We rent warehouse robots to firms that need extra transport for a season. We need a low, self-navigating robot that drives under a loaded rack, lifts it, carries it and can turn it relative to its own body, so that a rack keeps its heading where the robot turns a corner. Hirers run the units hard among people on foot, bump them into things and load racks carelessly. Between hires our depots must reach the fuses, contactors and controller without a hoist, and change worn wheels quickly. We expect to take 200 a year.

Our racks are 1200 mm square outside, with four corner legs that leave 1100 mm clear both ways and an underside 310 mm above the floor. The robot must be able to turn fully under a rack. Our docks have two sprung contacts 100 mm apart, 101 mm above the floor, which press with 50 N each. Floors are flat, dry and indoors, with joints and sills.

| Need | Target or limit |
|---|---|
| Payload | 1500 kg, its centre up to 900 mm above the floor and 80 mm off the middle |
| Lift | 60 mm, within 15 s; rack feet at least 20 mm clear |
| Travel | at least 1.5 m/s empty, 1.0 m/s laden |
| Turning the rack | any angle, at least 20°/s |
| Running time | 6 h a charge, 48 V system |
| Life | 1,000,000 laden lifts |
| Floor steps | up to 4 mm |
| Robot's mass | at most 320 kg, for depot lifting gear |
| Protection | IP20; people protected to ISO 3691-4 |
| Build cost | at most €16,000 |

The designer's answer:

**What the racks and loads fix**

1. *Outline.* The robot is 892 × 1210 mm over its bumpers. Its corners sweep a radius of √(331² + 490²) + 115 = 706 mm. The rack's legs begin √(550² + 550²) = 778 mm from the middle, so it can turn under the rack with 72 mm to spare.
2. *Height.* At 280 mm lowered it passes 30 mm under the rack. Raised to 340 mm, it lifts the feet 30 mm, less sag.
3. *Loads.* Payload and robot weigh 1750 kg, or 17.2 kN. The lift raises the rack and about 90 kg of its own parts: 15.6 kN. With the load 80 mm forward or aft, the rollers, 440 mm apart, share it unevenly, and one takes 15.6 × 300/440/2 = 5.3 kN.

**Keeping grip under a load six times the robot's weight**

4. *Two drive wheels at mid-length, on rockers.* The robot then turns about the plate's centre. Sprung drive wheels lose: a 0.9 m/s² stop needs 1575 N, which at a friction of 0.5 asks 3.2 kN on the wheels. Springs that strong would lift the 2.5 kN empty robot off its casters. Instead, each rocker joins a wheel and a rear caster about a pivot 200 mm aft, and the front casters share a rocking beam. With casters trailing, the wheels carry 390/590 × 285/485 = 39% of any centred load.
5. *Movement.* The rockers swing 3°, which is 10 mm at the wheel, and the beam 2°, both against rubber buffers.
6. *Beam.* At rest, a front caster carries up to 17.2 × 280/590/2 = 4.1 kN, and its contact lies up to 53 mm from the beam's middle line. That twists the beam, so it is a closed box of 4 mm S355, not two open plates. With a caster swung outward, the section beside its shelf sees 4.1 kN × 91 mm / 6270 mm³ = 60 MPa.
7. *Wheel drive.* Accelerating at 0.5 m/s² with 2% rolling resistance needs 1220 N, or 61 Nm a wheel. A 3.2 Nm servo through 25:1 at 94% gives 75 Nm. Its limit of 4000 rpm gives 1.67 m/s. The brakes give 2 × 3.2 × 25/0.1 = 1600 N, or 0.91 m/s².

**Lifting 1500 kg from a flat body**

8. *Cranks, not a scissor or four screws.* A scissor with 440 mm arms folded to 40 mm would need 15.6 × 438/40 = 171 kN of push. Four screws need four nuts, four sets of thrust bearings and a means of synchronising, which cost more than one screw. Two crankshafts with four 60 mm cranks swing 30° each side of level, giving 60 mm. One screw drives them, and tie bars keep them in step.
9. *Jack.* It works on 75 mm levers: 15.6 × 60/75 = 12.5 kN, or 13.1 kN with 5% friction. The driver allows 17 kN. A 32 × 10 ball screw rated at 40 kN lasts (40/13.1)³ = 28 million turns; at 15 turns per lift and lowering that is 1.9 million lifts. The motor needs 13.1 kN × 10 mm/(2π × 0.9)/(20 × 0.94) = 1.2 Nm of its 2.4.
10. *Shafts.* With the load aft, the jack bends the rear shaft by 5.2 kN × 236 mm = 1.23 kNm, or 195 MPa in 40 mm before the keyways raise it. It is 42CrMo4, but its fatigue strength at the keyways, with the torque added, has still to be worked out for 1,000,000 lifts. Spherical plain bearings accept the shafts' lean and small errors in the welded walls.
11. *Guiding.* Rollers run in slots under the table, so four posts take the horizontal load. Each runs in one 25 mm bush with 0.4 mm play, so it may lean 16 mrad without binding.

**Turning the rack without wiring the plate**

12. *The slewing ring stands on the lift table.* With the lift above the ring, its motor would turn too and need a slip ring. Here nothing on the plate is wired.
13. *Turn drive.* A uniform 1500 kg rack has 1500 × (1.2² + 1.2²)/12 = 360 kg m². Reaching 30°/s in 2 s takes 94 Nm, plus ring friction. The gearhead's 38 Nm times 126/18 gives 266 Nm.
14. *Plate.* Aluminium, 12 mm thick, on a 15 mm four-armed spider, bonded and screwed. Plate stock 27 mm thick all over would weigh 72 kg against about 48 kg for plate and spider. In steel, the plate would add 61 kg and the lift table 31 kg, which breaks the mass limit.

**Stopping before a person is touched**

15. *Scanners first, edges second.* From 1.67 m/s a stop at 0.9 m/s² takes 1.55 m, while a bumper's rubber gives 11 mm. Two safety scanners see fore and aft. With 0.2 s reaction, 10% brake wear and 0.25 m allowance, the field needs 0.33 + 1.70 + 0.25 = 2.3 m; it is set to 2.5 m. Laden speed is held to 1.2 m/s.
16. *Slots.* IP20 lets the scanner slots stay open round the optics, so the shell lifts off past them.

**Power, cables and depot access**

17. *Supply.* 48 V × 40 Ah at an average of 320 W gives 6.0 h.
18. *Cables.* They pass through windows in the frame's walls or over them. The leads of the wheel and lift motors hang in free bows; those on the table are longest with the lift down.
19. *Access.* With the plate turned across, four screws free each of two deck panels over the electrics. Isolator, control fuse and sockets lie behind a rear hatch. Wheels and casters come out from below.

**Making 200 a year**

- Frame, rockers and beam: laser-cut S355 with S235 bumper rails and turned pivot bosses, bent, bored or tapped where needed, and welded, without press tools.
- Shell: 1.5 mm DC01, laser cut, rolled at the corners, welded and ground flush. A drawn shell would need press tools that 200 a year would hardly repay.
- Plate, spider and table: routed 6061 plate. Deck and covers: 2 mm 5052, laser cut, the lift cover also bent.
- Shafts, pins, axles and bearing housings: turned. Cranks, levers and guide blocks: milled. Keyways on both sides let one crank serve left and right.
- Lift seats and posts: hardened and ground where they run.
- Bought: servos, reducers, slewing ring, ball screw, bearings, wheels, casters, scanners, safety edges, battery and electrics.

**Assembly**

1. Weld and coat frame, rockers, beam and shell.
2. Fit bumpers, stub axles, buffers and some floor-mounted electrics.
3. Lower in the bench-built crankshafts and jack; fit shimmed housings, trunnions and tie bars.
4. Fit guides, rockers, beam, casters and wheels.
5. Lower the table onto seats and posts; add wheel drivers, contactors and slewing ring.
6. Fit scanners, charging block, tray and battery; lay cables.
7. Lower the shell; fit lift cover, deck and panels.
8. Screw on the plate with its spider; test laden.

**Check against the brief**

| Target | Verdict |
|---|---|
| 1500 kg, 900 mm high, 80 mm off | To be tested. Counting the load alone, tipping over the rocker pivots starts at 9.81 × 120/820 = 1.4 m/s², against a 0.9 stop. With the load forward, that stop brings the front casters to about their 500 kg rating. That leaves nothing for floor joints, so their maker must confirm the load or stronger ones be chosen |
| 60 mm in 15 s | Met: 60 mm in 12 s |
| Feet 20 mm clear | To be tested: 30 mm less an estimated 5 mm of sag |
| Travel | Met: 1.67 m/s empty, 1.2 laden |
| Turning at 20°/s | Met: plate 30°/s; robot on the spot 24°/s |
| Turn under rack, 310 mm underside | Met: 72 and 30 mm clear |
| Docks | Met in position: pads centred 100 mm apart at 101 mm. Their faces lie 24 mm inside the bumper's line, so the contacts' reach is to be tested. Their push of 2 × 50 N is held: backed in, the empty robot's wheels grip with about 0.5 × 0.36 × 2450 = 440 N |
| 6 h at 48 V | Missed as the battery ages: 6.0 h calculated when new, but 6.0 × 0.8 = 4.8 h at 80% capacity. It must grow to 55 Ah: with 12 W more for two flank scanners, 48 × 55/332 = 8.0 h new, 6.4 h at 80% capacity, at some cost in room and weight. That is little in hand on an estimated 320 W, which must be measured. At the same density the pack grows from 12 to about 17 litres; its room between main fuse, terminal block and rear scanner has to be worked out |
| 1,000,000 lifts | To be tested. The screw has 1.9 million by calculation, but one 7205 bearing (about 15.6 kN) taking all the jack's thrust has only (15.6/(0.57 × 13.1))³/15 = 0.6 million, so both of the pair face the load, in tandem: (1.62 × 15.6/(0.57 × 13.1))³/15 = 2.6 million. In tandem they take no pull: the lift's own 90 kg keeps 0.09 × 9.81 × 60/75 = 0.7 kN of push on them, and the driver stops the motor as the posts land, which is to be tested too |
| 4 mm steps | Missed from standstill with the load 80 mm forward: 4.1 kN needed, 3.6 kN peak, of which grip at a friction of 0.5 passes 2.7 kN. It must cross rolling, to be tested; once stopped at a step, the controller must back it off for a run-up, which isn't programmed yet. The buyer must say whether that will do; if not, the front casters need wheels of about 170 mm, for which beam and tray must make room |
| 320 kg | To be tested: the design mass is 250 kg, but a rough sum by assemblies gives 284 kg. The larger battery adds 20 × 15/40 = 7.5 kg and two flank scanners 1.2 kg, which makes 293 kg, so the first unit is weighed |
| IP20, ISO 3691-4 | IP20 is to be tested. The protection of people is missed: no scanner sees the flanks in a turn, and no safe sensor lets the fields follow a carried rack's legs |
| Service without a hoist | Missed: with the panels off, the plate still covers the fuses and contactors, up to 165 mm in from its edge, and half the controller. All must move out past that edge. Only 80 mm lies between it and the front slot, so the 110 mm deep controller must stand on edge; whether all fit round the tray and the larger battery has to be worked out. Wheel changes, with the robot raised, are to be timed |
| €16,000 | Not costed, which must be done before release with the missing changes included; served by the single jack, shared cranks and sheet work without press tools |

Weak spots:

- The scanners do not see the flanks, so routes need 0.5 m free round each turn. Each flank must get a safety scanner that stops the turn; its room and cost are to be worked out.
- A carried rack's legs stand in the scan planes and sweep past in a turn; the fields must be cut round them. A safe sensor of the plate's angle must switch the cuts; its place, its lead to the safety relay and the number of fields have to be worked out, and what the legs still hide is to be tested.
- With the fields muted at a dock, the edges use about all their travel even at 0.05 m/s. Muted speed is held to 0.03 m/s, in a turn at the corners, though docking slows: 0.03 × 0.2 + 0.03²/1.8 = 0.0065 m, of 0.011. Whether the edge switches within the other 4.5 mm is to be tested.
- On ramps the load must be centred. Careless loaders won't see to that, so the controller's map must bar ramps to a laden robot.
- Changing the battery means taking the plate off.
- Nothing in the model detects a rack loaded beyond 1500 kg or 80 mm off the middle. The lift motor's current could show the weight; a way to sense the offset has to be worked out.
- What knocks the bumpers, shell and scanner guard withstand isn't known until they are tested.

The model that follows lacks five changes: the flank scanners, the angle sensor, the sensing of weight and offset, the larger battery and the move of the electrics. All five hold up its release.

design.py (build123d, millimetres) builds the pieces and their assembly, and ends with product, the parts list, where each made piece names the folder of its shop programs. Its other words: bodies: what moves as one, the first standing still; joins: how the copies of a body hold; joints: a tree, each at 0 in the pose drawn; stops: copies that meet at the end of a range; loops: pins that close a linkage; couples: gears, screws, belts and cables; rolls: how it runs on the floor; cables: drawn only; order: each copy with the way it comes from, and how far; show: about six seconds of the product at work; along: threaded on before the wire is fixed; carries: the load of its use; yearly: how many are made in a year; spec: the ratings, loads, sizes and flows of such a product; turn: leaves its place by turning; drives: what moves each axis; tools: tool points with their payload; unit: two parts of one bought reducer or screw. Part 1 of 4:

FILE: design.py
"""Laser SLAM rotating jacking robot for racks of 1500 kg. x is the robot's left, its front is -y, the origin lies under the plate's centre."""

from functools import cache
from math import acos, asin, atan2, cos, degrees, hypot, radians, sin, sqrt, tan

from build123d import *


# ---------------------------------------------------------------- sizes: outside
WIDTH, LENGTH, CORNER = 860, 1180, 100  # plate and shell in plan
HEIGHT, CLEARANCE, STROKE = 280, 30, 60
SIDE_X, END_Y = WIDTH / 2, LENGTH / 2
CORNER_X, CORNER_Y = SIDE_X - CORNER, END_Y - CORNER
PLATE_T, PLATE_EDGE, OPENING = 12, 1.5, 160
PLATE_SCREW_SQUARE, RING_HEAD_HOLE = 420, 14
FLANGE_T, FLANGE_BORE = 15, 150
FLANGE_HUB, FLANGE_END, FLANGE_TIPS, FLANGE_BLEND, FLANGE_RECESS = 360, 70, (660, 940), 120, 2
FLANGE_Z = HEIGHT - PLATE_T - FLANGE_T

SKIN, DECK_Z, DECK_T = 1.5, 245, 2
FIT_UP = SKIN + 0.1  # from the outside to what is welded in
SEAM_Y = -264  # the two wraps are butt welded here and ground flush
FRONT_SLOT = (107, 167, 80)  # floor, roof, depth
REAR_SLOT = (176, 205, 45)
APRON_Z = 62  # the lower edge of the wall over the bumpers
FRONT_NOTCH, REAR_NOTCH, NOTCH_FLARE = 110, 68, 45  # room for the lidars in the slots; on the left it opens at this angle
FRONT_RIGHT_EDGE = 42  # on the right the front slot's floor comes closer
LIGHT_Z, LIGHT_H, LIGHT_RUN, LIGHT_DEPTH, LIGHT_EAR = 219, 12, 20, 8, 14
STOP_Y, STOP_Z, STOP_HOLE, STOP_RECESS = 388, 197, 50, 22
BUTTON_Z, BUTTON_PITCH, PANEL_HOLE = 130, 50, 22.3  # IEC 60947-5-1 panel hole
BUTTON_YS = [-STOP_Y + k * BUTTON_PITCH for k in (-1, 0, 1)]
RADIO_W, RADIO_H, RADIO_Z, RADIO_T = 16, 150, 147, 10
RADIO_Y = SEAM_Y - RADIO_W / 2
EYE_X, EYE_Z, EYE, EYE_H = 30, 86, 20, 24
DOCK_W, DOCK_H, DOCK_R, DOCK_Z = 206, 58, 18, 101
DOCK_T, DOCK_POCKET, PAD_W, PAD_H, PAD_T, PAD_X = 36, 10, 60, 40, 5, 50
DOCK_FACE = END_Y - 4  # behind the wall, so that the shell lifts off past the block
PAD_SCREWS = [(-20, 12), (20, -12)]
HATCH_X, HATCH_Z, HATCH_W, HATCH_H = -251, 105, 127, 50
HATCH_SCREWS = [(-53, 10), (-53, -10)]
HATCH_TIP = 33  # beyond this the hatch has no ledge, and a press tips it out
BUMPER_W, BUMPER_L, BUMPER_R, BUMPER_H, BUMPER_END, BUMPER_NOTCH = 892, 1210, 115, 30, 440, 403
BUMPER_NOSE, BUMPER_STEP, BUMPER_TIP = 11, 2, BUMPER_NOTCH + 4  # the rubber steps down from its rail, and tapers from BUMPER_END into the notch
DECK_INSET = 30
DECK_END_SCREWS = [(x, y * (END_Y - DECK_INSET)) for y in (-1, 1) for x in (-190, 190)]
DECK_SIDE_SCREWS = [(x * (SIDE_X - DECK_INSET), y) for x in (-1, 1) for y in (-405, 0, 405)]
DECK_RIM, PANEL_GAP, PANEL_INSET, PRY_NOTCH = 50, 1, 64, 8  # two service panels lie flush in the deck, under the plate
PANEL_END_SCREWS = [(x, y * (END_Y - PANEL_INSET)) for y in (-1, 1) for x in (-130, 130)]
PANEL_SIDE_SCREWS = [(x * (SIDE_X - PANEL_INSET), y) for x in (-1, 1) for y in (-460, 460)]  # all eight lie open when the plate stands across
COVER_W, COVER_L, COVER_Y, COVER_GAP = 532, 580, -24, 4  # the part of the deck that rises with the table
COVER_H = STROKE + 4  # its skirt never leaves the deck, so no gap opens under it
TAB_T, TAB_W, FOOT_X, FOOT_YS = 4, 30, 411, (-312, -160, 160, 312)

# ---------------------------------------------------------------- sizes: frame and running gear
BASE_T, BASE_INSET, WALL_T = 4, 7, 8
FLOOR = CLEARANCE + BASE_T
WALL_X, FRONT_Y, REAR_Y = 290, -340, 290  # inner faces of the frame's walls
WALL_TOP, FRONT_TOP, REAR_TOP = 216, 195, 160
EAR_YS, EAR_W, SLING_D, SLING_Z = (-190, 245), 50, 20, 222  # a sling in the four ears hoists the robot
SPINE_X, SPINE_TOP = 52, 120
RIB_X, RIB_L, RIB_H, RIB_T = 215, 215, 30, 6
RAIL_T, RAIL_SCREW_Z, RAIL_END_XS, RAIL_SIDE_Y = 3, 46, (-270, -90, 90, 270), 462
RAIL_X, RAIL_Y = SIDE_X - BASE_INSET, END_Y - BASE_INSET
WHEEL_D, WHEEL_W, TRACK = 200, 50, 726
WHEEL_WELL, WHEEL_DROP, WHEEL_DROP_X = 176, 212, 372  # slid out off its pilot, a wheel drops through the wider part
AXLE_Z = WHEEL_D / 2
ROCKER_X, ROCKER_T = 320, 15  # a laden wheel that skids sideways bends its rocker to 200 MPa
PIVOT_Y, PIVOT_Z, BEAM_Y, BEAM_Z = 200, 80, -407, 100
ROCK, BEAM_ROCK = 3, 2
BEAM_W, BEAM_T, BEAM_LAND, BEAM_TOP, BEAM_KNEE, BEAM_CAP_END = 50, 4, 4, 146, 270, 350  # a closed box, for the casters twist it; cap and belly lie a weld's land inside the plates' edges
CASTER_X, FRONT_CASTER_Y, REAR_CASTER_Y, CASTER_H, CASTER_D, CASTER_W, CASTER_TRAIL, CASTER_WELL = 326, -425, 450, 105, 75, 66, 35, 168
CASTER_POINTS = [(s * CASTER_X, y) for y in (REAR_CASTER_Y, FRONT_CASTER_Y) for s in (1, -1)]
CASTER_PLATE, CASTER_HOLES, CASTER_PLATE_T = (100, 85), (80, 60), 10  # the trade's standard top plate
SHELF, SHELF_T = 100, 12
ROCKER_NECK = 48  # the rocker's depth over the shelf's front edge, where the weld ends
AXLE_D, AXLE_PILOT, AXLE_FLANGE, AXLE_FLANGE_T, AXLE_CIRCLE, AXLE_SHOULDER = 35, 40, 80, 12, 62, 10
BOSS_D, BOSS_L, BOSS_BORE, BUSH_LIP, BUSH_FLANGE, END_WASHER_D, END_WASHER_T = 58, 86, 39, 2, 47, 50, 4
AXLE_END = AXLE_SHOULDER + BOSS_L + 2 * BUSH_LIP + 0.3
BUFFER_D, BUFFER_H, NOSE_Y, TAIL_Y, BEAM_BUFFER_X = 25, 20, -105, 350, 120
REDUCER_PILOT, REDUCER_CIRCLE, REDUCER_FLANGE_T, REDUCER_BACK, REDUCER_OUT = 100, 118, 10, 35, 50
HUB_CIRCLE, HUB_PILOT, HUB_PILOT_L, HUB_WEB, RIM_D = 63, 40, 4, 10, 170
SPLASH_GAP, SPLASH_Y, SPLASH_W, SPLASH_TOP, SPLASH_FOOT, SPLASH_SCREWS = 6, 120, 80, 205, 22, [(-25, 13), (25, 13)]  # the gap is to the swinging rocker
SPLASH_X = ROCKER_X + ROCKER_T + SPLASH_GAP + SPLASH_W / 2
SERVO_80 = dict(size=80, pilot=70, circle=90, hole=6.6, shaft=19, key=6)  # 80 mm servo flange
SERVO_60 = dict(size=60, pilot=50, circle=70, hole=5.5, shaft=14, key=5)  # 60 mm servo flange
SERVO_SOCKETS = ((0.7, 22), (0.92, 16))  # how far back along the motor, and how wide
WHEEL_MOTOR_L, LIFT_MOTOR_L, TURN_MOTOR_L, SERVO_FLANGE_T = 170, 160, 130, 10

# ---------------------------------------------------------------- sizes: lift and turn
CRANK_R, LEVER_R, SHAFT_Z, SEAT_Y = 60, 75, 158, 220
SWING = degrees(asin(STROKE / 2 / CRANK_R))  # each way from level
SEAT_FLOAT = CRANK_R * (1 - cos(radians(SWING)))
SHAFT_YS = [y - CRANK_R + SEAT_FLOAT / 2 for y in (-SEAT_Y, SEAT_Y)]
ROLLER_DY, ROLLER_Z = CRANK_R * cos(radians(SWING)), SHAFT_Z - STROKE / 2
PIN_DY, PIN_Z = -LEVER_R * sin(radians(SWING)), SHAFT_Z - LEVER_R * cos(radians(SWING))
SHAFT_D, CRANK_BORE, JOURNAL_D, JOURNAL_FIT = 40, 35, 30, 0.015  # k6 in the GE 30
CRANK_X, CRANK_T, CRANK_HUB, CRANK_END, CRANK_TIP_T, CRANK_STEP = 232, 30, 60, 38, 22, 80
BEARING_SPACER_D, BEARING_SPACER_L = 42, 4  # the lift cover's skirt comes down between crank and bearing, 2 clear of each
# The laden shafts lean half a degree at their ends, and the welded walls add to that; spherical plain bearings take 6 degrees.
BEARING_X, BEARING_OD, BEARING_W, BEARING_OUTER_W, BEARING_BALL = CRANK_X + CRANK_T + BEARING_SPACER_L, 47, 22, 18, 40.7  # GE 30, ISO 12240-1
SHIM_T = 2  # under each housing, picked from 0.5 to 4 for the frame as welded: it centres the shaft and leaves 0.2 of end float
HOUSING_X = WALL_X + WALL_T + SHIM_T
HOUSING_D, HOUSING_FLANGE, HOUSING_FLANGE_T, HOUSING_CIRCLE = 62, 96, 8, 78
HOUSING_SEAT, HOUSING_ROOM = BEARING_OUTER_W - 0.4, BEARING_W + 3  # depths from its mouth
LEVER_T, LEVER_HUB, LEVER_HUB_L, LEVER_END, NUT_LEVER_X, TIE_LEVER_X = 16, 62, 50, 38, 33, -85
CRANK_KEY, LEVER_KEY, KEY_H, KEY_SUNK, KEY_PROUD = (10, 28), (12, 45), 8, 5, 3.3  # DIN 6885 A
LEVER_KEY_XS = [NUT_LEVER_X + LEVER_HUB_L / 2, -NUT_LEVER_X - LEVER_HUB_L / 2, TIE_LEVER_X - LEVER_HUB_L / 2]
PIN_D, PIN_BUSH, PIN_BUSH_L = 20, 23, 15
TIE_T, TIE_W, TIE_PLAY = 6, 26, 0.5
TIE_GRIP = LEVER_T + 2 * (TIE_T + TIE_PLAY)
ROLLER_D, ROLLER_W, ROLLER_STUD, ROLLER_STUD_L, ROLLER_THREAD = 35, 18, 16, 32.4, 17  # KR 35
SLOT_RUN, SLOT_W = SEAT_FLOAT + 4, ROLLER_D + 0.2
SEAT_X, SEAT_T, SEAT_W, SEAT_SCREWS = 210.5, 20, 68, 44
ROD_HOLE, ROD_DY = 6.1, 9  # a setting rod of 6 through both walls holds each pair of seats upright until the table is on
TRUNNION_Y, TRUNNION_FLANGE, TRUNNION_FLANGE_T, TRUNNION_CIRCLE = 30, 48, 6, 34
THRUST_W, THRUST_H, THRUST_BACK, THRUST_FRONT, THRUST_SCREWS, THRUST_CAP_T = 102, 80, -25, 35, (78, 62), 8
THRUST_BORE, THRUST_OD, THRUST_BEARING_W, THRUST_CLEAR, JACK_PILOT, JACK_REDUCER_L = 25, 52, 15, 44, 60, 90  # 7205 B
SCREW_D, SCREW_LEAD, SCREW_END = 32, 10, 235
NUT_D, NUT_L, NUT_CIRCLE, NUT_FLANGE_T, CARRIER_D, CARRIER_T = 50, 90, 65, 12, 90, 40  # DIN 69051 flange nut
TABLE_Z, TABLE_T, TABLE_W, TABLE_L = 183, 30, 520, 512
TABLE_TOP = TABLE_Z + TABLE_T
HUB_ROOM, HUB_POCKET, LEAD_IN = 50, 8, 1
HUB_POCKETS = [(x0, x1, SHAFT_YS[1] - HUB_ROOM / 2, SHAFT_YS[1] + HUB_ROOM / 2) for x0, x1 in ((NUT_LEVER_X - 5, NUT_LEVER_X + LEVER_HUB_L + 5), (TIE_LEVER_X - LEVER_HUB_L - 5, 5 - NUT_LEVER_X))]
POST_X, POST_Y, POST_D, POST_COLLAR, POST_COLLAR_T = 242, 86, 25, 36, 10
POST_FLANGE, POST_FLANGE_T = 38, 8  # under an M12 it lifts at 190 Nm; the hardest stop on two posts gives 60 Nm, and 55 MPa on the table
GUIDE_W, GUIDE_DEEP, GUIDE_H, GUIDE_BORE, GUIDE_SCREWS, GUIDE_DOWEL, GUIDE_BUSH_L = 56, 70, 62, 28, (32, 40), 6, 25
GUIDE_Z = TABLE_Z - POST_FLANGE_T
GUIDE_SCREW_Z = GUIDE_Z - GUIDE_H / 2
POST_PLAY = 0.4  # in one short bush a post may lean 16 mrad: the laden table takes 3, the welded wall the rest
POST_L, POST_RELIEF, POST_WASHER_T, POST_TAP = POST_FLANGE_T + GUIDE_H + STROKE, 3, 5, 20
POST_HOLE = 13.5  # for the M12: each post finds its place in its bush before it is clamped
MODULE, RING_TEETH, PINION_TEETH, FACE_W, GEAR_Z, BACKLASH = 2.5, 126, 18, 20, 221, 0.15
RING_SPIGOT, RING_INNER_CIRCLE, RING_RACE, RING_OD, RING_INNER_H = 160, 186, 235, 304, 32
OUTER_RING_H = FLANGE_Z + FLANGE_RECESS - GEAR_Z
RING_CIRCLE = 284  # the eight holes round the plate's opening
PINION_ANGLE, PINION_HUB, PINION_HUB_L, PINION_BORE, PINION_KEY = -55, 36, 12, 16, 5
GEAR_CENTRES = MODULE * (RING_TEETH + PINION_TEETH) / 2
PINION_X, PINION_Y = GEAR_CENTRES * cos(radians(PINION_ANGLE)), GEAR_CENTRES * sin(radians(PINION_ANGLE))
FENCE_R, FENCE_W, FENCE_H, FENCE_ARC, FENCE_SCREW_ANGLE = 42, 12, 20, 220, 75  # the pinion's guard
FENCE_SCREWS = [(FENCE_R * cos(radians(a)), FENCE_R * sin(radians(a))) for a in (-FENCE_SCREW_ANGLE, FENCE_SCREW_ANGLE)]
HEAD_PILOT, HEAD_CIRCLE, HEAD_SIZE, HEAD_DROP, HEAD_REACH, HEAD_SUNK = 52, 62, 70, 105, 50, 10
HEAD_Z = TABLE_Z + HEAD_SUNK
HEAD_RECESS, HEAD_RECESS_DEEP = 72, 6  # sinks the reducer's screws under the path of the home target
CENTRE_COVER_D, CENTRE_COVER_CIRCLE = 228, 212
SPACER_GRID, HOME_ANGLE, TARGET_H = (440, 300), 135, 4.4
HOME_AT = (RING_CIRCLE / 2 * cos(radians(HOME_ANGLE)), RING_CIRCLE / 2 * sin(radians(HOME_ANGLE)))
WHEEL_RATIO, LIFT_RATIO, TURN_RATIO = 25, 20, 70

# ---------------------------------------------------------------- sizes: electrics
BRACKET_T, CRADLE_T = 3, 2
LIDAR_W, LIDAR_H, LIDAR_BODY, LIDAR_SCAN = 80, 86, 40, 57  # a compact safety laser scanner, whose body lies under the slot's floor; heights from its base
LIDAR_NECK, LIDAR_HOOD, HOOD_GAP = 60, 54, 4
LIDAR_HOLES, LIDAR_TAP, LIDAR_LEADS, LIDAR_LEAD_BACK = 44, 9, 24, 32  # two M5, and two leads under its back
FRONT_LIDAR_Y, SCAN_Z, REAR_LIDAR_Y, REAR_SCAN_Z = -532, 123, DOCK_FACE - LIDAR_W / 2, 190
FRONT_LIDAR_Z, REAR_LIDAR_Z = SCAN_Z - LIDAR_SCAN, REAR_SCAN_Z - LIDAR_SCAN
FRONT_LIDAR_TOP = FRONT_LIDAR_Z + LIDAR_BODY
LIDAR_RIM, GUARD_H, GUARD_LEG = 12, 34, 74  # the front lidar shows by its rim over the guard
LIDAR_BRACKET_Y = FRONT_LIDAR_Y + LIDAR_W / 2 + CRADLE_T
GUARD_Z = FRONT_LIDAR_Z + (LIDAR_BODY - LIDAR_RIM) / 2
LIDAR_SCREWS = [(s * LIDAR_HOLES / 2, GUARD_Z) for s in (-1, 1)]
LIDAR_FEET = [(x, LIDAR_BRACKET_Y + 24) for x in (-35, 35)]
DOCK_BACK, DOCK_WEB_TOP = DOCK_FACE - DOCK_T, 127
DOCK_TAB_W, DOCK_TAB_L, DOCK_RELIEF, CRADLE_L = 64, 28, 4, 62  # the rear lidar's cradle stands on this tab and reaches over the charging block
CRADLE_Y = DOCK_BACK - DOCK_TAB_L + CRADLE_L / 2
DOCK_FEET, DOCK_FOOT_END = [(x, DOCK_BACK - 22) for x in (-240, -100, 100)], -262
PAD_LEAD, EDGE_LEAD, BARB_L = 14, 10, 3  # holes for cable bushes
DOCK_SCREWS = [(x, DOCK_Z + z) for x in (-92, 92) for z in (-12, 12)]
REAR_LIDAR_SCREWS = [(s * LIDAR_HOLES / 2, DOCK_BACK - 18) for s in (-1, 1)]
SERVICE_XZ = [(-267, HATCH_Z), (-226, HATCH_Z), (-298, HATCH_Z - 11), (-298, HATCH_Z + 11)]  # manual charging socket, isolator, network socket, control fuse
SMALL_PANEL_HOLE = 12.2  # for M12 x 1
ISOLATOR, ISOLATOR_BOSS, ISOLATOR_STUDS, ISOLATOR_STUD_L, ISOLATOR_SCREWS = (48, 50, 42), 30, 26, 18, [(-18, -13), (18, 13)]
TRAY_Z, TRAY_W, TRAY_FRONT, TRAY_SCREW_Z, TRAY_SCREW_XS = 160, 690, -500, 184, (-265, -125, 125, 265)
BOARD_W, BOARD_L, BOARD_T, BOARD_HOLES, BOARD_AT, BOARD_POST = 110, 80, 1.6, (100, 70), (200, -430), 12
BOARD_OUTLETS = [(15 * k - 37.5, 27) for k in range(6)]  # inlet, controller, safety relay, radio, sensors, brakes
BOARD_PLUGS = {"control": (-4, -34), "lamps": (-7, -7), "coil": (22, -7)}
SWITCH_X, SWITCH_ZS, SWITCH_DS = 34 - POST_X, (50, 108), (12, 8)  # lift down, lift up
SWITCH_FEET = [(SWITCH_X + 23, POST_Y + y) for y in (-15, 15)]
EAR_T, SOCKET_H, TAPE_T, BUTTON_L, SERVICE_L = 2, 12, 2.5, 44, 30
# Bought boxes: body across, along and high, then the screw pattern of their lugs, then their sockets in a row and the rows
BATTERY = ((360, 200, 170), (384, 160), (7, 1))
DRIVER = ((112, 95, 34), (128, 70), (7, 1))
CONVERTER = ((128, 98, 38), (142, 70), (3, 1))
TERMINALS = ((64, 56, 40), (78, 0), (4, 2))
CHOPPER = ((110, 60, 36), (124, 0), (1, 1))
CONTACTOR = ((42, 44, 56), (55, 0), (2, 2))
FUSE = ((64, 44, 32), (78, 0), (2, 1))
SPEAKER = ((62, 62, 30), (76, 0), (1, 1))
CONTROLLER = ((200, 110, 40), (214, 80), (9, 2))
RADIO = ((84, 70, 26), (98, 0), (3, 1))
SAFETY_RELAY = ((110, 72, 40), (120, 0), (6, 3))
GYROSCOPE = ((50, 40, 24), (64, 0), (1, 1))
HANDLE_X, HANDLE_L, HANDLE_H, HANDLE_W, HANDLE_T = 100, 120, 36, 16, 6  # on the battery

CLEAR = {3: 3.4, 4: 4.5, 5: 5.5, 6: 6.6, 8: 9, 10: 11}
PITCH = {3: 0.5, 4: 0.7, 5: 0.8, 6: 1, 8: 1.25, 10: 1.5, 12: 1.75}
TAP_DRILL = {3: 2.5, 4: 3.3, 5: 4.2, 6: 5, 8: 6.8, 10: 8.5, 12: 10.2}
CENTRE_HOLE = 4
RUN_FIT, SLIP_FIT, PRESS_FIT = 0.06, 0.04, 0.05  # off the shaft, or on the bush
UP, DOWN, LEFT, RIGHT, REAR, FRONT = (0, 0, 1), (0, 0, -1), (1, 0, 0), (-1, 0, 0), (0, 1, 0), (0, -1, 0)
SIT = (Align.CENTER, Align.CENTER, Align.MIN)
CUT = Mode.SUBTRACT


# ---------------------------------------------------------------- patterns and features
def facing(x, y, z, way=UP):
    """The plane at a point whose normal is way; an upright one has its y upward."""
    return Plane((x, y, z), x_dir=(1, 0, 0) if way[2] else (-way[1], way[0], 0), z_dir=way)


def at(x, y, z, way=UP, turn=0):
    return facing(x, y, z, way).location * Rot(0, 0, turn)


def circle_of(count, d, start=0, about=(0, 0)):
    angles = [radians(start + 360 * k / count) for k in range(count)]
    return [(about[0] + d / 2 * cos(a), about[1] + d / 2 * sin(a)) for a in angles]


def corners(a, b, about=(0, 0)):
    """Four points, or two if b is 0."""
    return [(about[0] + i * a / 2, about[1] + j * b / 2) for i in (-1, 1) for j in ((-1, 1) if b else (0,))]


def discs(points, d, plane=Plane.XY):
    with BuildSketch(plane) as sketch:
        with Locations(*points):
            Circle(d / 2)
    return sketch.sketch


def drill(points, d, plane=Plane.XY, depth=None):
    """Holes into the piece being built: from the plane against its normal, or right through."""
    extrude(discs(points, d, plane), amount=-(depth or LENGTH), both=depth is None, mode=CUT)


def tap(points, d, plane, depth):
    """Blind tapped holes, drilled three pitches deeper."""
    drill(points, d, plane, depth)
    drill(points, TAP_DRILL[d], plane, depth + 3 * PITCH[d])


def countersink(points, d, plane):
    """Seats for ISO 10642 heads."""
    with Locations(plane), Locations(*points):
        CounterSinkHole(CLEAR[d] / 2, 1.12 * d, depth=4 * d, counter_sink_angle=90)


def steps(*rows, bore=0):
    """Half section of a turned piece from rows of diameter, from, to."""
    outline = [(d / 2, z) for d, z0, z1 in rows for z in (z0, z1)]
    with BuildSketch(Plane.XZ) as sketch:
        Polygon((bore / 2, rows[0][1]), *outline, (bore / 2, rows[-1][2]), align=None)
    return sketch.sketch


def rims(part, *rounds):
    """The circular edges of the given diameters and heights."""
    return [e for e in part.edges().filter_by(GeomType.CIRCLE) for d, z in rounds if abs(2 * e.radius - d) < 0.01 and abs(e.arc_center.Z - z) < 0.01]


def folded(line, t, r, plane):
    """Section of sheet t thick that lies to the left of a line with corners; r is the inner bend radius."""
    points = [Vector(p) for p in line]
    ways = [(b - a).normalized() for a, b in zip(points, points[1:])]
    sides = [Vector(-w.Y, w.X) * t for w in ways]
    other = [points[0] + sides[0], *(p + (a + b) / (1 + a.dot(b) / t**2) for p, a, b in zip(points[1:], sides, sides[1:])), points[-1] + sides[-1]]
    with BuildSketch(plane) as sketch:
        Polygon(*points, *other[::-1], align=None)
        for k in range(1, len(points) - 1):
            outer, inner = (points[k], other[k]) if ways[k - 1].cross(ways[k]).Z > 0 else (other[k], points[k])
            fillet(sketch.vertices().sort_by_distance(inner)[0], r)
            fillet(sketch.vertices().sort_by_distance(outer)[0], r + t)
    return sketch.sketch


def arm(hub, end, tip):
    """Two circles, at the origin and at tip, and the tangents between them."""
    reach = hypot(*tip)
    way, open_by = atan2(tip[1], tip[0]), acos((hub - end) / 2 / reach)
    touch = [(cos(way + s * open_by), sin(way + s * open_by)) for s in (1, -1)]
    on_hub = [(hub / 2 * u, hub / 2 * v) for u, v in touch]
    on_end = [(tip[0] + end / 2 * u, tip[1] + end / 2 * v) for u, v in touch]
    with BuildSketch() as sketch:
        with BuildLine():
            ThreePointArc(on_hub[0], (-hub / 2 * cos(way), -hub / 2 * sin(way)), on_hub[1])
            Line(on_hub[1], on_end[1])
            ThreePointArc(on_end[1], (tip[0] + end / 2 * cos(way), tip[1] + end / 2 * sin(way)), on_end[0])
            Line(on_end[0], on_hub[0])
        make_face()
    return sketch.sketch


def keyed(d, width, proud):
    """A bore, or a shaft, with a keyway or key toward +y."""
    with BuildSketch() as sketch:
        Circle(d / 2)
        Rectangle(width, d / 2 + proud, align=(Align.CENTER, Align.MIN))
    return sketch.sketch


def gear(teeth, z, phase=0):
    """Involute spur teeth of 20 degrees; one tooth lies at the angle phase."""
    pitch, pressure = MODULE * teeth / 2, radians(20)
    base, tip, root = pitch * cos(pressure), pitch + MODULE, pitch - 1.25 * MODULE
    involute = lambda r: tan(acos(min(base / r, 1))) - acos(min(base / r, 1))
    half = lambda r: radians(90 / teeth) - BACKLASH / 2 / pitch + involute(pitch) - involute(r)
    low = max(base, root)
    edges = []
    for k in range(teeth):
        middle = radians(phase + 360 * k / teeth)
        point = lambda r, a: Vector(r * cos(middle + a), r * sin(middle + a), z)
        for s in (-1, 1):
            edges.append(Edge.make_three_point_arc(*(point(r, s * half(r)) for r in (low, (low + tip) / 2, tip))))
            if low > root:
                edges.append(Edge.make_line(point(root, s * half(low)), point(low, s * half(low))))
        edges.append(Edge.make_line(point(tip, -half(tip)), point(tip, half(tip))))
        edges.append(Edge.make_line(point(root, half(low)), point(root, radians(360 / teeth) - half(low))))
    return Face(Wire(edges))


def windows(*rows, r=12):
    """Rounded openings from rows of u from, u to, v from, v to."""
    with BuildSketch() as sketch:
        for u0, u1, v0, v1 in rows:
            with Locations(((u0 + u1) / 2, (v0 + v1) / 2)):
                RectangleRounded(u1 - u0, v1 - v0, r)
    return sketch.sketch


def lugs(places, box):
    """Where the screws of bought boxes bear."""
    return [place * Pos(u, v, EAR_T) for place in places for u, v in corners(*box[1])]


def in_plan(places):
    return [(p.position.X, p.position.Y) for p in places]


# ---------------------------------------------------------------- where the bought boxes stand
TRAY_TOP = TRAY_Z + BRACKET_T
BATTERY_AT = [at(0, 403, FLOOR)]
CONVERTER_AT = [at(-170, -210, FLOOR, turn=90)]
TERMINALS_AT = [at(266, 330, FLOOR)]  # like the main fuse and the contactors, it lies under the rear panel
CHOPPER_AT = [at(150, 110, FLOOR)]
CONTACTOR_AT = [at(x, y, FLOOR, turn=90) for x, y in ((370, 266), (370, 334), (-370, 315))]
FUSE_AT = [at(-268, 326, FLOOR, turn=180)]
SPEAKER_AT = [at(130, -520, FLOOR)]
WHEEL_DRIVER_YZ, REAR_DRIVER_XZ = (-172, 122), (142, 100)
DRIVER_AT = [*(at(s * (WALL_X + WALL_T), *WHEEL_DRIVER_YZ, (s, 0, 0), 90) for s in (1, -1)), *(at(s * REAR_DRIVER_XZ[0], REAR_Y, REAR_DRIVER_XZ[1], FRONT) for s in (1, -1))]
CONTROLLER_AT = [at(0, -422, TRAY_TOP)]
RADIO_AT = [at(-180, -430, TRAY_TOP, turn=90)]
SAFETY_RELAY_AT = [at(-275, -425, TRAY_TOP, turn=90)]
GYROSCOPE_AT = [at(305, -430, TRAY_TOP, turn=90)]
SPLASH_AT = [at(x, y, FLOOR, turn=180 * (y < 0)) for x, y in corners(2 * SPLASH_X, 2 * SPLASH_Y)]
FLOOR_M4 = [*lugs(CONVERTER_AT, CONVERTER), *lugs(TERMINALS_AT, TERMINALS), *lugs(FUSE_AT, FUSE), *lugs(CHOPPER_AT, CHOPPER), *lugs(CONTACTOR_AT, CONTACTOR), *lugs(SPEAKER_AT, SPEAKER),
            *(place * Pos(u, v, CRADLE_T) for place in SPLASH_AT for u, v in SPLASH_SCREWS)]
TRAY_M4 = lugs(CONTROLLER_AT, CONTROLLER) + lugs(RADIO_AT, RADIO) + lugs(SAFETY_RELAY_AT, SAFETY_RELAY) + lugs(GYROSCOPE_AT, GYROSCOPE)
BATTERY_STUDS = in_plan(lugs(BATTERY_AT, BATTERY))
SHELL_FEET = [(s * FOOT_X, y) for s in (1, -1) for y in FOOT_YS]
BUFFERS = [*((s * CASTER_X, y) for s in (1, -1) for y in (NOSE_Y, TAIL_Y)), *((s * BEAM_BUFFER_X, BEAM_Y) for s in (1, -1))]
NUT_SCREWS = [(NUT_CIRCLE / 2 * cos(radians(a)), NUT_CIRCLE / 2 * sin(radians(a))) for a in (45, 90, 135, 225, 270, 315)]
FENCE_AT = at(PINION_X, PINION_Y, TABLE_TOP, turn=PINION_ANGLE)
FENCE_M4 = [FENCE_AT * Pos(u, v, FENCE_H) for u, v in FENCE_SCREWS]
SEATS = corners(2 * SEAT_X + SEAT_T, 2 * SEAT_Y)
POSTS = corners(2 * POST_X, 2 * POST_Y)
SEAT_BOLTS = [(x, y + s * SEAT_SCREWS / 2) for x, y in SEATS for s in (-1, 1)]


# ---------------------------------------------------------------- plate and covers
def make_top_plate():
    with BuildPart() as part:
        with BuildSketch():
            RectangleRounded(WIDTH, LENGTH, CORNER)
            Circle(OPENING / 2, mode=CUT)
        extrude(amount=PLATE_T)
        chamfer(part.edges().group_by(Axis.Z)[-1], PLATE_EDGE)
        drill(circle_of(8, RING_CIRCLE), RING_HEAD_HOLE)  # the ring's screws go in through these
        countersink(corners(PLATE_SCREW_SQUARE, PLATE_SCREW_SQUARE), 10, Plane.XY.offset(PLATE_T))
    return part.part


def make_turn_flange():
    """A spider that reaches toward the plate's corners. Bonded with epoxy and screwed, the two bend as one section"""
    with BuildPart() as part:
        with BuildSketch():
            for tip in corners(*FLANGE_TIPS):
                add(arm(FLANGE_HUB, FLANGE_END, tip))
            fillet([v for v in vertices() if min(abs(v.X), abs(v.Y)) < 0.01], FLANGE_BLEND)
            Circle(FLANGE_BORE / 2, mode=CUT)
        extrude(amount=FLANGE_T)
        drill([(0, 0)], RING_OD + 0.1, facing(0, 0, 0, DOWN), FLANGE_RECESS)  # pilot on the slewing ring
        drill(circle_of(8, RING_CIRCLE), CLEAR[8])
        drill(corners(PLATE_SCREW_SQUARE, PLATE_SCREW_SQUARE), 10)  # for service these take lifting eyes
    return part.part


def lift_opening():
    with BuildSketch() as sketch:
        with Locations((0, COVER_Y)):
            RectangleRounded(COVER_W + 2 * COVER_GAP, COVER_L + 2 * COVER_GAP, 5)
    return sketch.sketch


def panel_outline(end, gap):
    """What the deck's rim encloses before the front ears (end = -1) or behind the rear ones (1), less a gap."""
    inset = DECK_RIM + gap
    with BuildSketch() as sketch:
        RectangleRounded(WIDTH - 2 * inset, LENGTH - 2 * inset, CORNER - inset)
        with Locations((0, EAR_YS[end > 0] + end * (gap + LENGTH / 2))):
            Rectangle(WIDTH, LENGTH, mode=Mode.INTERSECT)
        fillet(vertices().group_by(Axis.Y)[0 if end > 0 else -1], 10 - gap)
    return sketch.sketch


def make_deck():
    """A frame that lies on the shell's rim and on the side walls' ears."""
    with BuildPart() as part:
        with BuildSketch():
            RectangleRounded(WIDTH, LENGTH, CORNER)
            for opening in (lift_opening(), panel_outline(-1, 0), panel_outline(1, 0)):
                add(opening, mode=CUT)
        extrude(amount=DECK_T)
        drill(DECK_END_SCREWS + DECK_SIDE_SCREWS, CLEAR[5])  # wide, to centre it round the lift cover
    return part.part


def service_panel(end):
    """It lies on four tabs and two ears. With the plate turned across, it is pried up at its notch and drawn out over the rim"""
    with BuildPart() as part:
        with BuildSketch():
            add(panel_outline(end, PANEL_GAP))
            add(lift_opening(), mode=CUT)
            with Locations((0, end * (END_Y - DECK_RIM - PANEL_GAP))):
                Circle(PRY_NOTCH / 2, mode=CUT)
        extrude(amount=DECK_T)
        drill([(x, y) for x, y in PANEL_END_SCREWS + PANEL_SIDE_SCREWS if y * end > 0], CLEAR[5])
    return part.part


def make_front_panel():
    """Over controller, safety relay, board and the wheels' drivers."""
    return service_panel(-1)


def make_rear_panel():
    """Over fuses, contactors and the battery's plugs."""
    return service_panel(1)


def make_lift_cover():
    """A tray, upside down, that guards the gears"""
    with BuildPart() as part:
        for across, along, plane in ((COVER_W, COVER_L, Plane.XZ), (COVER_L, COVER_W, Plane.YZ)):
            line = [(across / 2, -COVER_H), (across / 2, 0), (-across / 2, 0), (-across / 2, -COVER_H)]
            extrude(folded(line, DECK_T, DECK_T, plane), amount=along / 2 - 2 * DECK_T, both=True)
        drill([(0, -COVER_Y)], RING_OD + 4)
        drill(corners(*SPACER_GRID, (0, -COVER_Y)), CLEAR[5])
    return part.part


def make_centre_cover():
    with BuildPart() as part:
        Cylinder(CENTRE_COVER_D / 2, DECK_T, align=SIT)
        drill(circle_of(4, CENTRE_COVER_CIRCLE), CLEAR[4])
    return part.part


# ---------------------------------------------------------------- shell: one weldment, its seams ground flush
def band(end):
    """The wall of the front (end = -1) or rear (1) in plan, as far as the seam."""
    return folded([(end * SIDE_X, SEAM_Y), (end * SIDE_X, end * END_Y), (-end * SIDE_X, end * END_Y), (-end * SIDE_X, SEAM_Y)], SKIN, CORNER - SKIN, Plane.XY)


def sweep_of(end, slot):
    """A lidar slot in plan: it runs out in both corners."""
    run_out = asin((CORNER - slot[2]) / CORNER)
    u, v = CORNER_X + 2 * CORNER * cos(run_out), CORNER_Y + 2 * CORNER * sin(run_out)
    with BuildSketch() as sketch:
        Polygon(*[(end * x, end * y) for x, y in ((CORNER_X, CORNER_Y), (u, v), (u, LENGTH), (-u, LENGTH), (-u, v), (-CORNER_X, CORNER_Y))], align=None)
    return sketch.sketch


def wrap(end, slot):
    """Side walls and the wall over the slot, with lights, stop buttons and bumper notch."""
    with BuildPart() as part:
        extrude(band(end).moved(Pos(0, 0, CLEARANCE)), amount=DECK_Z - DECK_T - CLEARANCE, dir=UP)
        extrude(sweep_of(end, slot), amount=slot[1], dir=UP, mode=CUT)
        with Locations((0, end * END_Y, CLEARANCE)):
            Box(BUMPER_W, 2 * (END_Y - BUMPER_NOTCH), 2 * (APRON_Z - CLEARANCE), mode=CUT)
        with Locations(*[(s * SIDE_X, end * END_Y, LIGHT_Z) for s in (1, -1)]):
            Box(2 * (CORNER + LIGHT_RUN), 2 * (CORNER + LIGHT_RUN), LIGHT_H + 0.4, mode=CUT)
        drill([(end * STOP_Y, STOP_Z)], STOP_HOLE, Plane.YZ)  # on the right side
    return part.part


def apron(end, slot):
    """The wall under the slot."""
    with BuildPart() as part:
        extrude(band(end).moved(Pos(0, 0, APRON_Z)), amount=slot[0] - APRON_Z, dir=UP)
        extrude(sweep_of(end, slot), amount=HEIGHT, dir=UP, mode=Mode.INTERSECT)
    return part.part


def make_front_wrap():
    with BuildPart() as part:
        add(wrap(-1, FRONT_SLOT))
        drill([(y, BUTTON_Z) for y in BUTTON_YS], PANEL_HOLE, facing(SIDE_X, 0, 0, LEFT), 2 * SKIN)
        with Locations((SIDE_X, SEAM_Y, RADIO_Z)):
            Box(4 * SKIN, 2 * RADIO_W, RADIO_H, mode=CUT)
    return part.part


def make_rear_wrap():
    return wrap(1, REAR_SLOT)


def make_front_apron():
    with BuildPart() as part:
        add(apron(-1, FRONT_SLOT))
        with BuildSketch(facing(EYE_X, -END_Y, EYE_Z, FRONT)):
            RectangleRounded(EYE, EYE_H, 4)
        extrude(amount=-2 * SKIN, mode=CUT)
    return part.part


def make_rear_apron():
    with BuildPart() as part:
        add(apron(1, REAR_SLOT))
        with BuildSketch(facing(0, END_Y, DOCK_Z, REAR)):
            RectangleRounded(DOCK_W + 1, DOCK_H + 1, DOCK_R + 0.5)
        with BuildSketch(facing(HATCH_X, END_Y, HATCH_Z, REAR)):
            RectangleRounded(HATCH_W + 2, HATCH_H + 2, 3)
        extrude(amount=-2 * SKIN, mode=CUT)
    return part.part


def inside_of_wrap():
    with BuildSketch() as sketch:
        RectangleRounded(WIDTH - 2 * FIT_UP, LENGTH - 2 * FIT_UP, CORNER - FIT_UP)
    return sketch.sketch


def channel(slot, notch):
    """Back and roof of a lidar slot, open toward +y."""
    floor, roof, depth = slot
    back = END_Y - depth
    half = CORNER_X + sqrt((CORNER - FIT_UP) ** 2 - (back + SKIN - CORNER_Y) ** 2)
    with BuildPart() as part:
        extrude(folded([(back, floor), (back, roof), (END_Y, roof)], SKIN, SKIN, Plane.YZ), amount=half, both=True)
        extrude(inside_of_wrap(), amount=DECK_Z, mode=Mode.INTERSECT)
        with Locations((0, back, floor)):
            Box(notch, 20, DECK_Z, align=SIT, mode=CUT)
    return part.part


def slot_floor(slot, notch, flare):
    """One lies on each side of the lidar."""
    back = END_Y - slot[2] - 2 * SKIN
    with BuildPart() as part:
        with BuildSketch():
            Polygon((notch / 2, back), (WIDTH, back), (WIDTH, back + CORNER), (notch / 2 + CORNER * tan(radians(flare)), back + CORNER), align=None)
            add(inside_of_wrap(), mode=Mode.INTERSECT)
        extrude(amount=SKIN / 2, both=True)
    return part.part


def make_front_channel():
    return channel(FRONT_SLOT, FRONT_NOTCH)


def make_rear_channel():
    with BuildPart() as part:
        add(channel(REAR_SLOT, REAR_NOTCH))
        drill([(0, REAR_LIDAR_Y)], LIDAR_HOOD + 2 * HOOD_GAP)  # the lidar's hood rises through the roof
    return part.part


def make_front_left_floor():
    return slot_floor(FRONT_SLOT, FRONT_NOTCH, NOTCH_FLARE)


def make_front_right_floor():
    return slot_floor(FRONT_SLOT, 2 * FRONT_RIGHT_EDGE, 0)


def make_rear_left_floor():
    return slot_floor(REAR_SLOT, REAR_NOTCH, NOTCH_FLARE)


def make_rear_right_floor():
    return slot_floor(REAR_SLOT, REAR_NOTCH, 0)


def tab(reach, hole):
    """A lug that reaches from the wrap, at +x, to a screw at the origin"""
    with BuildPart() as part:
        with BuildSketch():
            with Locations((reach, 0)):
                Rectangle(reach + 9, TAB_W, align=(Align.MAX, Align.CENTER))
            fillet(vertices().group_by(Axis.X)[0], 6)
            Circle(hole / 2, mode=CUT)
        extrude(amount=TAB_T)
    return part.part


def make_deck_tab():
    return tab(DECK_INSET - FIT_UP, 4)


def make_panel_tab():
    return tab(PANEL_INSET - FIT_UP, 4)


def make_shell_foot():
    return tab(SIDE_X - SKIN - FOOT_X, CLEAR[5])


def make_stop_bracket():
    """Holds a stop button sunk behind the wall"""
    half, leg = STOP_HOLE / 2 + 7, STOP_RECESS - SKIN
    with BuildPart() as part:
        extrude(folded([(half, leg), (half, 0), (-half, 0), (-half, leg)], BRACKET_T, BRACKET_T, Plane.XZ), amount=half - 3, both=True)
        drill([(0, 0)], PANEL_HOLE)
    return part.part


def make_hatch():
    with BuildPart() as part:
        with BuildSketch():
            RectangleRounded(HATCH_W, HATCH_H, 2)
        extrude(amount=SKIN)
        drill(HATCH_SCREWS, CLEAR[3])
    return part.part


def make_hatch_frame():
    """The ledge that the hatch lies on"""
    with BuildPart() as part:
        with BuildSketch():
            RectangleRounded(HATCH_W + 18, HATCH_H + 18, 5)
            add(windows((HATCH_SCREWS[0][0] + 6, HATCH_W / 2, 4 - HATCH_H / 2, HATCH_H / 2 - 4), (HATCH_TIP, HATCH_W / 2 + 3, -3 - HATCH_H / 2, HATCH_H / 2 + 3), r=4), mode=CUT)
        extrude(amount=TAB_T)
        drill(HATCH_SCREWS, 3)
    return part.part


def corner_band(outer, inner, run):
    """A quarter ring about the origin that runs on straight at both ends."""
    return folded([(outer, -run), (outer, outer), (-run, outer)], outer - inner, inner, Plane.XY)


def make_light_diffuser():
    """Its nose fills the slot in the wrap; the ears behind the wall are bonded."""
    run, wall = LIGHT_RUN - 0.3, CORNER - SKIN - 0.1
    with BuildPart() as part:
        with BuildSketch():
            add(corner_band(CORNER, CORNER - LIGHT_DEPTH, run))
            chamfer([v for v in vertices() if max(v.X, v.Y) > CORNER - 0.01 and min(v.X, v.Y) < -1], SKIN + 0.1)
            add(corner_band(wall, CORNER - LIGHT_DEPTH, run + LIGHT_EAR))
        extrude(amount=LIGHT_H / 2, both=True)
    return part.part


def make_radio_window():
    with BuildPart() as part:
        with BuildSketch():
            RectangleRounded(RADIO_W + 18, RADIO_H + 12, 5)
        extrude(amount=-RADIO_T)
        with BuildSketch():
            RectangleRounded(RADIO_W, RADIO_H, 4)
        extrude(amount=3 - RADIO_T, mode=CUT)
    return part.part


def make_charging_block():
    """The insulator; its face is z = 0."""
    with BuildPart() as part:
        with BuildSketch():
            RectangleRounded(DOCK_W, DOCK_H, DOCK_R)
        extrude(amount=-DOCK_T)
        extrude(windows(*[(u, u + DOCK_W / 2 - 20, 5 - DOCK_H / 2, DOCK_H / 2 - 5) for u in (5 - DOCK_W / 2, 15)], r=10), amount=-DOCK_POCKET, mode=CUT)
        drill(corners(2 * PAD_X, 0), PAD_LEAD + 2)  # for the leads, which are soldered to the pads' backs
        tap([(x + u, v) for x in (-PAD_X, PAD_X) for u, v in PAD_SCREWS], 4, Plane.XY.offset(-DOCK_POCKET), 13)
        tap([(x, z - DOCK_Z) for x, z in DOCK_SCREWS], 5, facing(0, 0, -DOCK_T, DOWN), 15)
    return part.part


def make_charging_pad():
    with BuildPart() as part:
        with BuildSketch():
            RectangleRounded(PAD_W, PAD_H, 4)
        extrude(amount=PAD_T)
        countersink(PAD_SCREWS, 4, Plane.XY.offset(PAD_T))
    return part.part


# ---------------------------------------------------------------- frame: one weldment
def make_base_plate():
    with BuildPart() as part:
        with BuildSketch():
            RectangleRounded(2 * RAIL_X, 2 * RAIL_Y, CORNER - BASE_INSET)
            with Locations(*corners(2 * RAIL_X, 0)):
                RectangleRounded(2 * (RAIL_X - WALL_X - WALL_T - 3), WHEEL_WELL, 10, mode=CUT)
                RectangleRounded(2 * (RAIL_X - WHEEL_DROP_X), WHEEL_DROP, 5, mode=CUT)
            add(windows((-150, 150, 340, 480), r=10), mode=CUT)  # under the battery
        extrude(amount=BASE_T)
        drill(CASTER_POINTS, CASTER_WELL)
        drill([*in_plan(SPEAKER_AT), *circle_of(6, 30, about=in_plan(SPEAKER_AT)[0])], 9)
        drill(in_plan(FLOOR_M4) + SHELL_FEET + LIDAR_FEET + DOCK_FEET + SWITCH_FEET, 4)
        drill(BUFFERS + BATTERY_STUDS, 6)
    return part.part

def make_side_wall():
    """Drawn in the robot's y and z; two ears carry the deck."""
    with BuildPart() as part:
        with BuildSketch():
            with Locations((FRONT_Y - WALL_T, FLOOR)):
                Rectangle(REAR_Y - FRONT_Y + 2 * WALL_T, WALL_TOP - FLOOR, align=Align.MIN)
                Rectangle(WALL_T, CASTER_D + 15 - FLOOR, align=Align.MIN, mode=CUT)  # the front caster swivels past here
            add(windows(*[(y - EAR_W / 2, y + EAR_W / 2, WALL_TOP - 10, DECK_Z - DECK_T) for y in EAR_YS], r=8))
            add(windows((-48, 48, 45, 178), (-322, -228, 44, 100), (85, 148, 44, 90), (244, 280, 126, 196)), mode=CUT)
        extrude(amount=WALL_T)
        drill([(y, SLING_Z) for y in EAR_YS], SLING_D)
        for y in SHAFT_YS:
            drill([(y, SHAFT_Z)], HOUSING_D)
            drill(circle_of(4, HOUSING_CIRCLE, 45, (y, SHAFT_Z)), 8)
        drill(corners(2 * SEAT_Y, 0, (ROD_DY, SHAFT_Z)), ROD_HOLE)
        drill([(PIVOT_Y, PIVOT_Z)], AXLE_PILOT)
        drill(circle_of(4, AXLE_CIRCLE, 45, (PIVOT_Y, PIVOT_Z)), 8)
        for y in (-POST_Y, POST_Y):
            drill(corners(*GUIDE_SCREWS, (y, GUIDE_SCREW_Z)), CLEAR[8])
            drill(corners(GUIDE_SCREWS[0], 0, (y, GUIDE_SCREW_Z)), GUIDE_DOWEL)
        drill(corners(*DRIVER[1][::-1], WHEEL_DRIVER_YZ), 4)
    return part.part


def make_front_wall():
    with BuildPart() as part:
        with BuildSketch():
            with Locations((0, FLOOR)):
                Rectangle(2 * WALL_X, FRONT_TOP - FLOOR, align=(Align.CENTER, Align.MIN))
            add(windows(*[(u, v, 62, 140) for u, v in ((-265, -190), (-165, -70), (90, 165), (190, 265))]), mode=CUT)  # the tie bars go in through the wide one
        extrude(amount=WALL_T)
        drill([(0, BEAM_Z)], AXLE_PILOT)
        drill(circle_of(4, AXLE_CIRCLE, 45, (0, BEAM_Z)), 8)
        drill([(x, TRAY_SCREW_Z) for x in TRAY_SCREW_XS], 5)
    return part.part


def make_rear_wall():
    with BuildPart() as part:
        with BuildSketch():
            with Locations((0, FLOOR)):
                Rectangle(2 * WALL_X, REAR_TOP - FLOOR, align=(Align.CENTER, Align.MIN))
            add(windows((-36, 36, 55, 140), (-276, -230, 52, 140), (230, 276, 52, 140)), mode=CUT)
        extrude(amount=WALL_T)
        drill([p for s in (1, -1) for p in corners(*DRIVER[1], (s * REAR_DRIVER_XZ[0], REAR_DRIVER_XZ[1]))], 4)
    return part.part


def make_spine():
    """One of the two webs that take the jack's thrust; a mandrel through both bores holds them in line for welding."""
    with BuildPart() as part:
        with BuildSketch():
            with Locations((FRONT_Y, FLOOR)):
                Rectangle(REAR_Y - FRONT_Y, SPINE_TOP - FLOOR, align=Align.MIN)
            add(windows(*[(u, u + 70, 54, 98) for u in (-315, -220, -125, 100, 200)], r=16), mode=CUT)
        extrude(amount=WALL_T)
        drill([(TRUNNION_Y, PIN_Z)], PIN_D)
        drill(circle_of(3, TRUNNION_CIRCLE, -90, (TRUNNION_Y, PIN_Z)), 6)
    return part.part


def make_rib():
    with BuildPart() as part:
        with BuildSketch():
            Polygon((0, 0), (RIB_L, 0), (RIB_L, RIB_H / 2), (RIB_L / 2, RIB_H), (0, RIB_H), align=None)
        extrude(amount=RIB_T / 2, both=True)
    return part.part


def make_bumper_rail():
    line = [(RAIL_X, BUMPER_NOTCH), (RAIL_X, RAIL_Y), (-RAIL_X, RAIL_Y), (-RAIL_X, BUMPER_NOTCH)]
    with BuildPart() as part:
        extrude(folded(line, RAIL_T, CORNER - BASE_INSET - RAIL_T, Plane.XY.offset(FLOOR)), amount=BUMPER_H - BASE_T, dir=UP)
        drill([(x, RAIL_SCREW_Z) for x in RAIL_END_XS], CLEAR[5], Plane.XZ)
        drill([(RAIL_SIDE_Y, RAIL_SCREW_Z)], CLEAR[5], Plane.YZ)
        drill([(0, RAIL_SCREW_Z)], EDGE_LEAD, Plane.XZ)
    return part.part


# ---------------------------------------------------------------- running gear
def over_buffer(reach, angle):
    """Height of an edge that lands on its buffer after this swing."""
    return FLOOR + BUFFER_H + (reach + BUFFER_D / 2) * tan(radians(angle))


def make_rocker_plate():
    """Drawn in the robot's y and z: nose, wheel, pivot, tail, caster."""
    nose, tail, shelf = over_buffer(PIVOT_Y - NOSE_Y, ROCK), over_buffer(TAIL_Y - PIVOT_Y, ROCK), CASTER_H + SHELF_T
    tip, end, keel = NOSE_Y - BUFFER_D / 2 - 2, REAR_CASTER_Y + SHELF / 2 - 6, PIVOT_Z - 37
    with BuildPart() as part:
        with BuildSketch():
            Polygon((tip, nose), (0, nose), (0, 60), (PIVOT_Y - 20, keel), (PIVOT_Y + 30, keel), (TAIL_Y - 22, tail), (TAIL_Y + 20, tail), (end - SHELF - 4, shelf), (end, shelf),
                    (end, shelf + 16), (end - SHELF, shelf + ROCKER_NECK), (PIVOT_Y, PIVOT_Z + 46), (0, 150), (tip, nose + 20), align=None)
            with Locations((0, AXLE_Z)):
                Circle(REDUCER_CIRCLE / 2 + 9)
            fillet([v for v in vertices() if v.X > tip + 1 and v.X < end - 1], 15)
        extrude(amount=ROCKER_T)
        drill([(0, AXLE_Z)], REDUCER_PILOT)
        drill(circle_of(6, REDUCER_CIRCLE, 0, (0, AXLE_Z)), 8)
        drill([(PIVOT_Y, PIVOT_Z)], BOSS_D + 0.3)
    return part.part


def mirrored(half):
    return [*[(-u, v) for u, v in half[::-1]], *half]


def belly_line(rise):
    """Over both buffers and up to the shelves' edges."""
    return mirrored([(BEAM_BUFFER_X + 18, over_buffer(BEAM_BUFFER_X, BEAM_ROCK) + rise), (CASTER_X - SHELF / 2 - 0.1, CASTER_H + BEAM_LAND + rise)])


def cap_line(end, rise):
    """Level under the tray, then down toward the shelves' far ends."""
    fall = (BEAM_TOP - 2 * BEAM_LAND - CASTER_H - SHELF_T) / (CASTER_X + SHELF / 2 - 6 - BEAM_KNEE)
    return mirrored([(BEAM_KNEE, BEAM_TOP + rise), (end, BEAM_TOP + rise - fall * (end - BEAM_KNEE))])


def make_beam_plate():
    """One of the box's two sides, drawn in the robot's x and z; the shelves lie in its notches."""
    shelf, end, lower = CASTER_H + SHELF_T, CASTER_X + SHELF / 2 - 6, belly_line(-BEAM_LAND)
    edge = lower[-1][0]
    with BuildPart() as part:
        with BuildSketch():
            Polygon((-end, shelf), (-edge, shelf), *lower, (edge, shelf), (end, shelf), *cap_line(end, 0)[::-1], align=None)
            fillet([v for v in vertices() if abs(v.X) < edge - 1], 15)
        extrude(amount=BEAM_T / 2, both=True)
        drill([(0, BEAM_Z)], BOSS_D + 0.3)
    return part.part


def beam_strip(line):
    """Bent strip between the beam's plates, above the line."""
    with BuildPart() as part:
        extrude(folded(line, BEAM_T, 2 * BEAM_T, Plane.XY), amount=BEAM_W / 2 - BEAM_T, both=True)
    return part.part


def make_beam_cap():
    """Its ends stay open, as vents."""
    return beam_strip(cap_line(BEAM_CAP_END, -BEAM_LAND - BEAM_T))


def make_beam_belly():
    return beam_strip(belly_line(0))


def make_caster_shelf():
    with BuildPart() as part:
        with BuildSketch():
            RectangleRounded(SHELF, SHELF, 12)
        extrude(amount=SHELF_T)
        drill(corners(*CASTER_HOLES), 8)  # the caster is screwed on from below, through its well
    return part.part


def make_pivot_boss():
    with BuildPart() as part:
        revolve(steps((BOSS_D, 0, BOSS_L), bore=BOSS_BORE))
        chamfer(part.edges().filter_by(GeomType.CIRCLE), 1)
    return part.part


def make_stub_axle():
    """z = 0 is the face that bears on the wall."""
    pilot, journal = AXLE_PILOT - SLIP_FIT, AXLE_D - RUN_FIT
    with BuildPart() as part:
        revolve(steps((AXLE_FLANGE, -AXLE_FLANGE_T, 0), (pilot, 0, AXLE_SHOULDER), (journal, AXLE_SHOULDER, AXLE_END)))
        chamfer(rims(part, (journal, AXLE_END), (AXLE_FLANGE, -AXLE_FLANGE_T)), 1)
        chamfer(rims(part, (pilot, AXLE_SHOULDER)), 0.5)
        drill(circle_of(4, AXLE_CIRCLE, 45), CLEAR[8])
        tap([(0, 0)], 10, Plane.XY.offset(AXLE_END), 22)
    return part.part


def make_end_washer():
    with BuildPart() as part:
        revolve(steps((END_WASHER_D, 0, END_WASHER_T), bore=CLEAR[10]))
    return part.part


def make_splash_guard():
    """One stands before and one behind each drive wheel, between it and the electrics."""
    with BuildPart() as part:
        extrude(folded([(0, SPLASH_TOP - FLOOR), (0, 0), (SPLASH_FOOT, 0)], CRADLE_T, CRADLE_T, Plane.YZ), amount=SPLASH_W / 2, both=True)
        drill(SPLASH_SCREWS, CLEAR[4])
    return part.part


# ---------------------------------------------------------------- lift
def make_crankshaft():
    """All keyways lie toward +y; both shafts are alike."""
    middle, seat, end = SHAFT_D - SLIP_FIT, CRANK_BORE - SLIP_FIT, BEARING_X + BEARING_W
    shoulder, journal = CRANK_X + CRANK_T, JOURNAL_D + JOURNAL_FIT
    with BuildPart() as part:
        revolve(steps((journal, -end, -shoulder), (seat, -shoulder, -CRANK_X), (middle, -CRANK_X, CRANK_X), (seat, CRANK_X, shoulder), (journal, shoulder, end)))
        chamfer(rims(part, *[(d, s * z) for d, z in ((journal, end), (seat, shoulder), (middle, CRANK_X)) for s in (1, -1)]), 0.5)
        for way in (UP, DOWN):
            with Locations(at(0, 0, way[2] * (end - CENTRE_HOLE), way)):
                Cone(0, CENTRE_HOLE * tan(radians(30)), CENTRE_HOLE, align=SIT, mode=CUT)
        for d, (width, length), places in ((SHAFT_D, LEVER_KEY, LEVER_KEY_XS), (CRANK_BORE, CRANK_KEY, [s * (CRANK_X + CRANK_T / 2) for s in (1, -1)])):
            with BuildSketch(facing(0, d / 2 - KEY_SUNK, 0, REAR)):
                with Locations(*[(0, z) for z in places]):
                    SlotOverall(length + 0.2, width, rotation=90)
            extrude(amount=KEY_H, mode=CUT)
    return part.part


def make_crank():
    """The step takes the roller's nut. With a keyway on each side, one crank serves left and right."""
    with BuildPart() as part:
        extrude(arm(CRANK_HUB, CRANK_END, (CRANK_R, 0)), amount=CRANK_T)
        revolve(steps((3 * CRANK_R, CRANK_TIP_T, CRANK_T), bore=CRANK_STEP), mode=CUT)
        drill([(0, 0)], CRANK_BORE)
        drill([(CRANK_R, 0)], ROLLER_STUD)
        chamfer(rims(part, (CRANK_BORE, 0), (CRANK_BORE, CRANK_T), (ROLLER_STUD, 0)), 0.5)
        Box(CRANK_KEY[0], CRANK_BORE + 2 * KEY_PROUD, CRANK_T, align=SIT, mode=CUT)
    return part.part
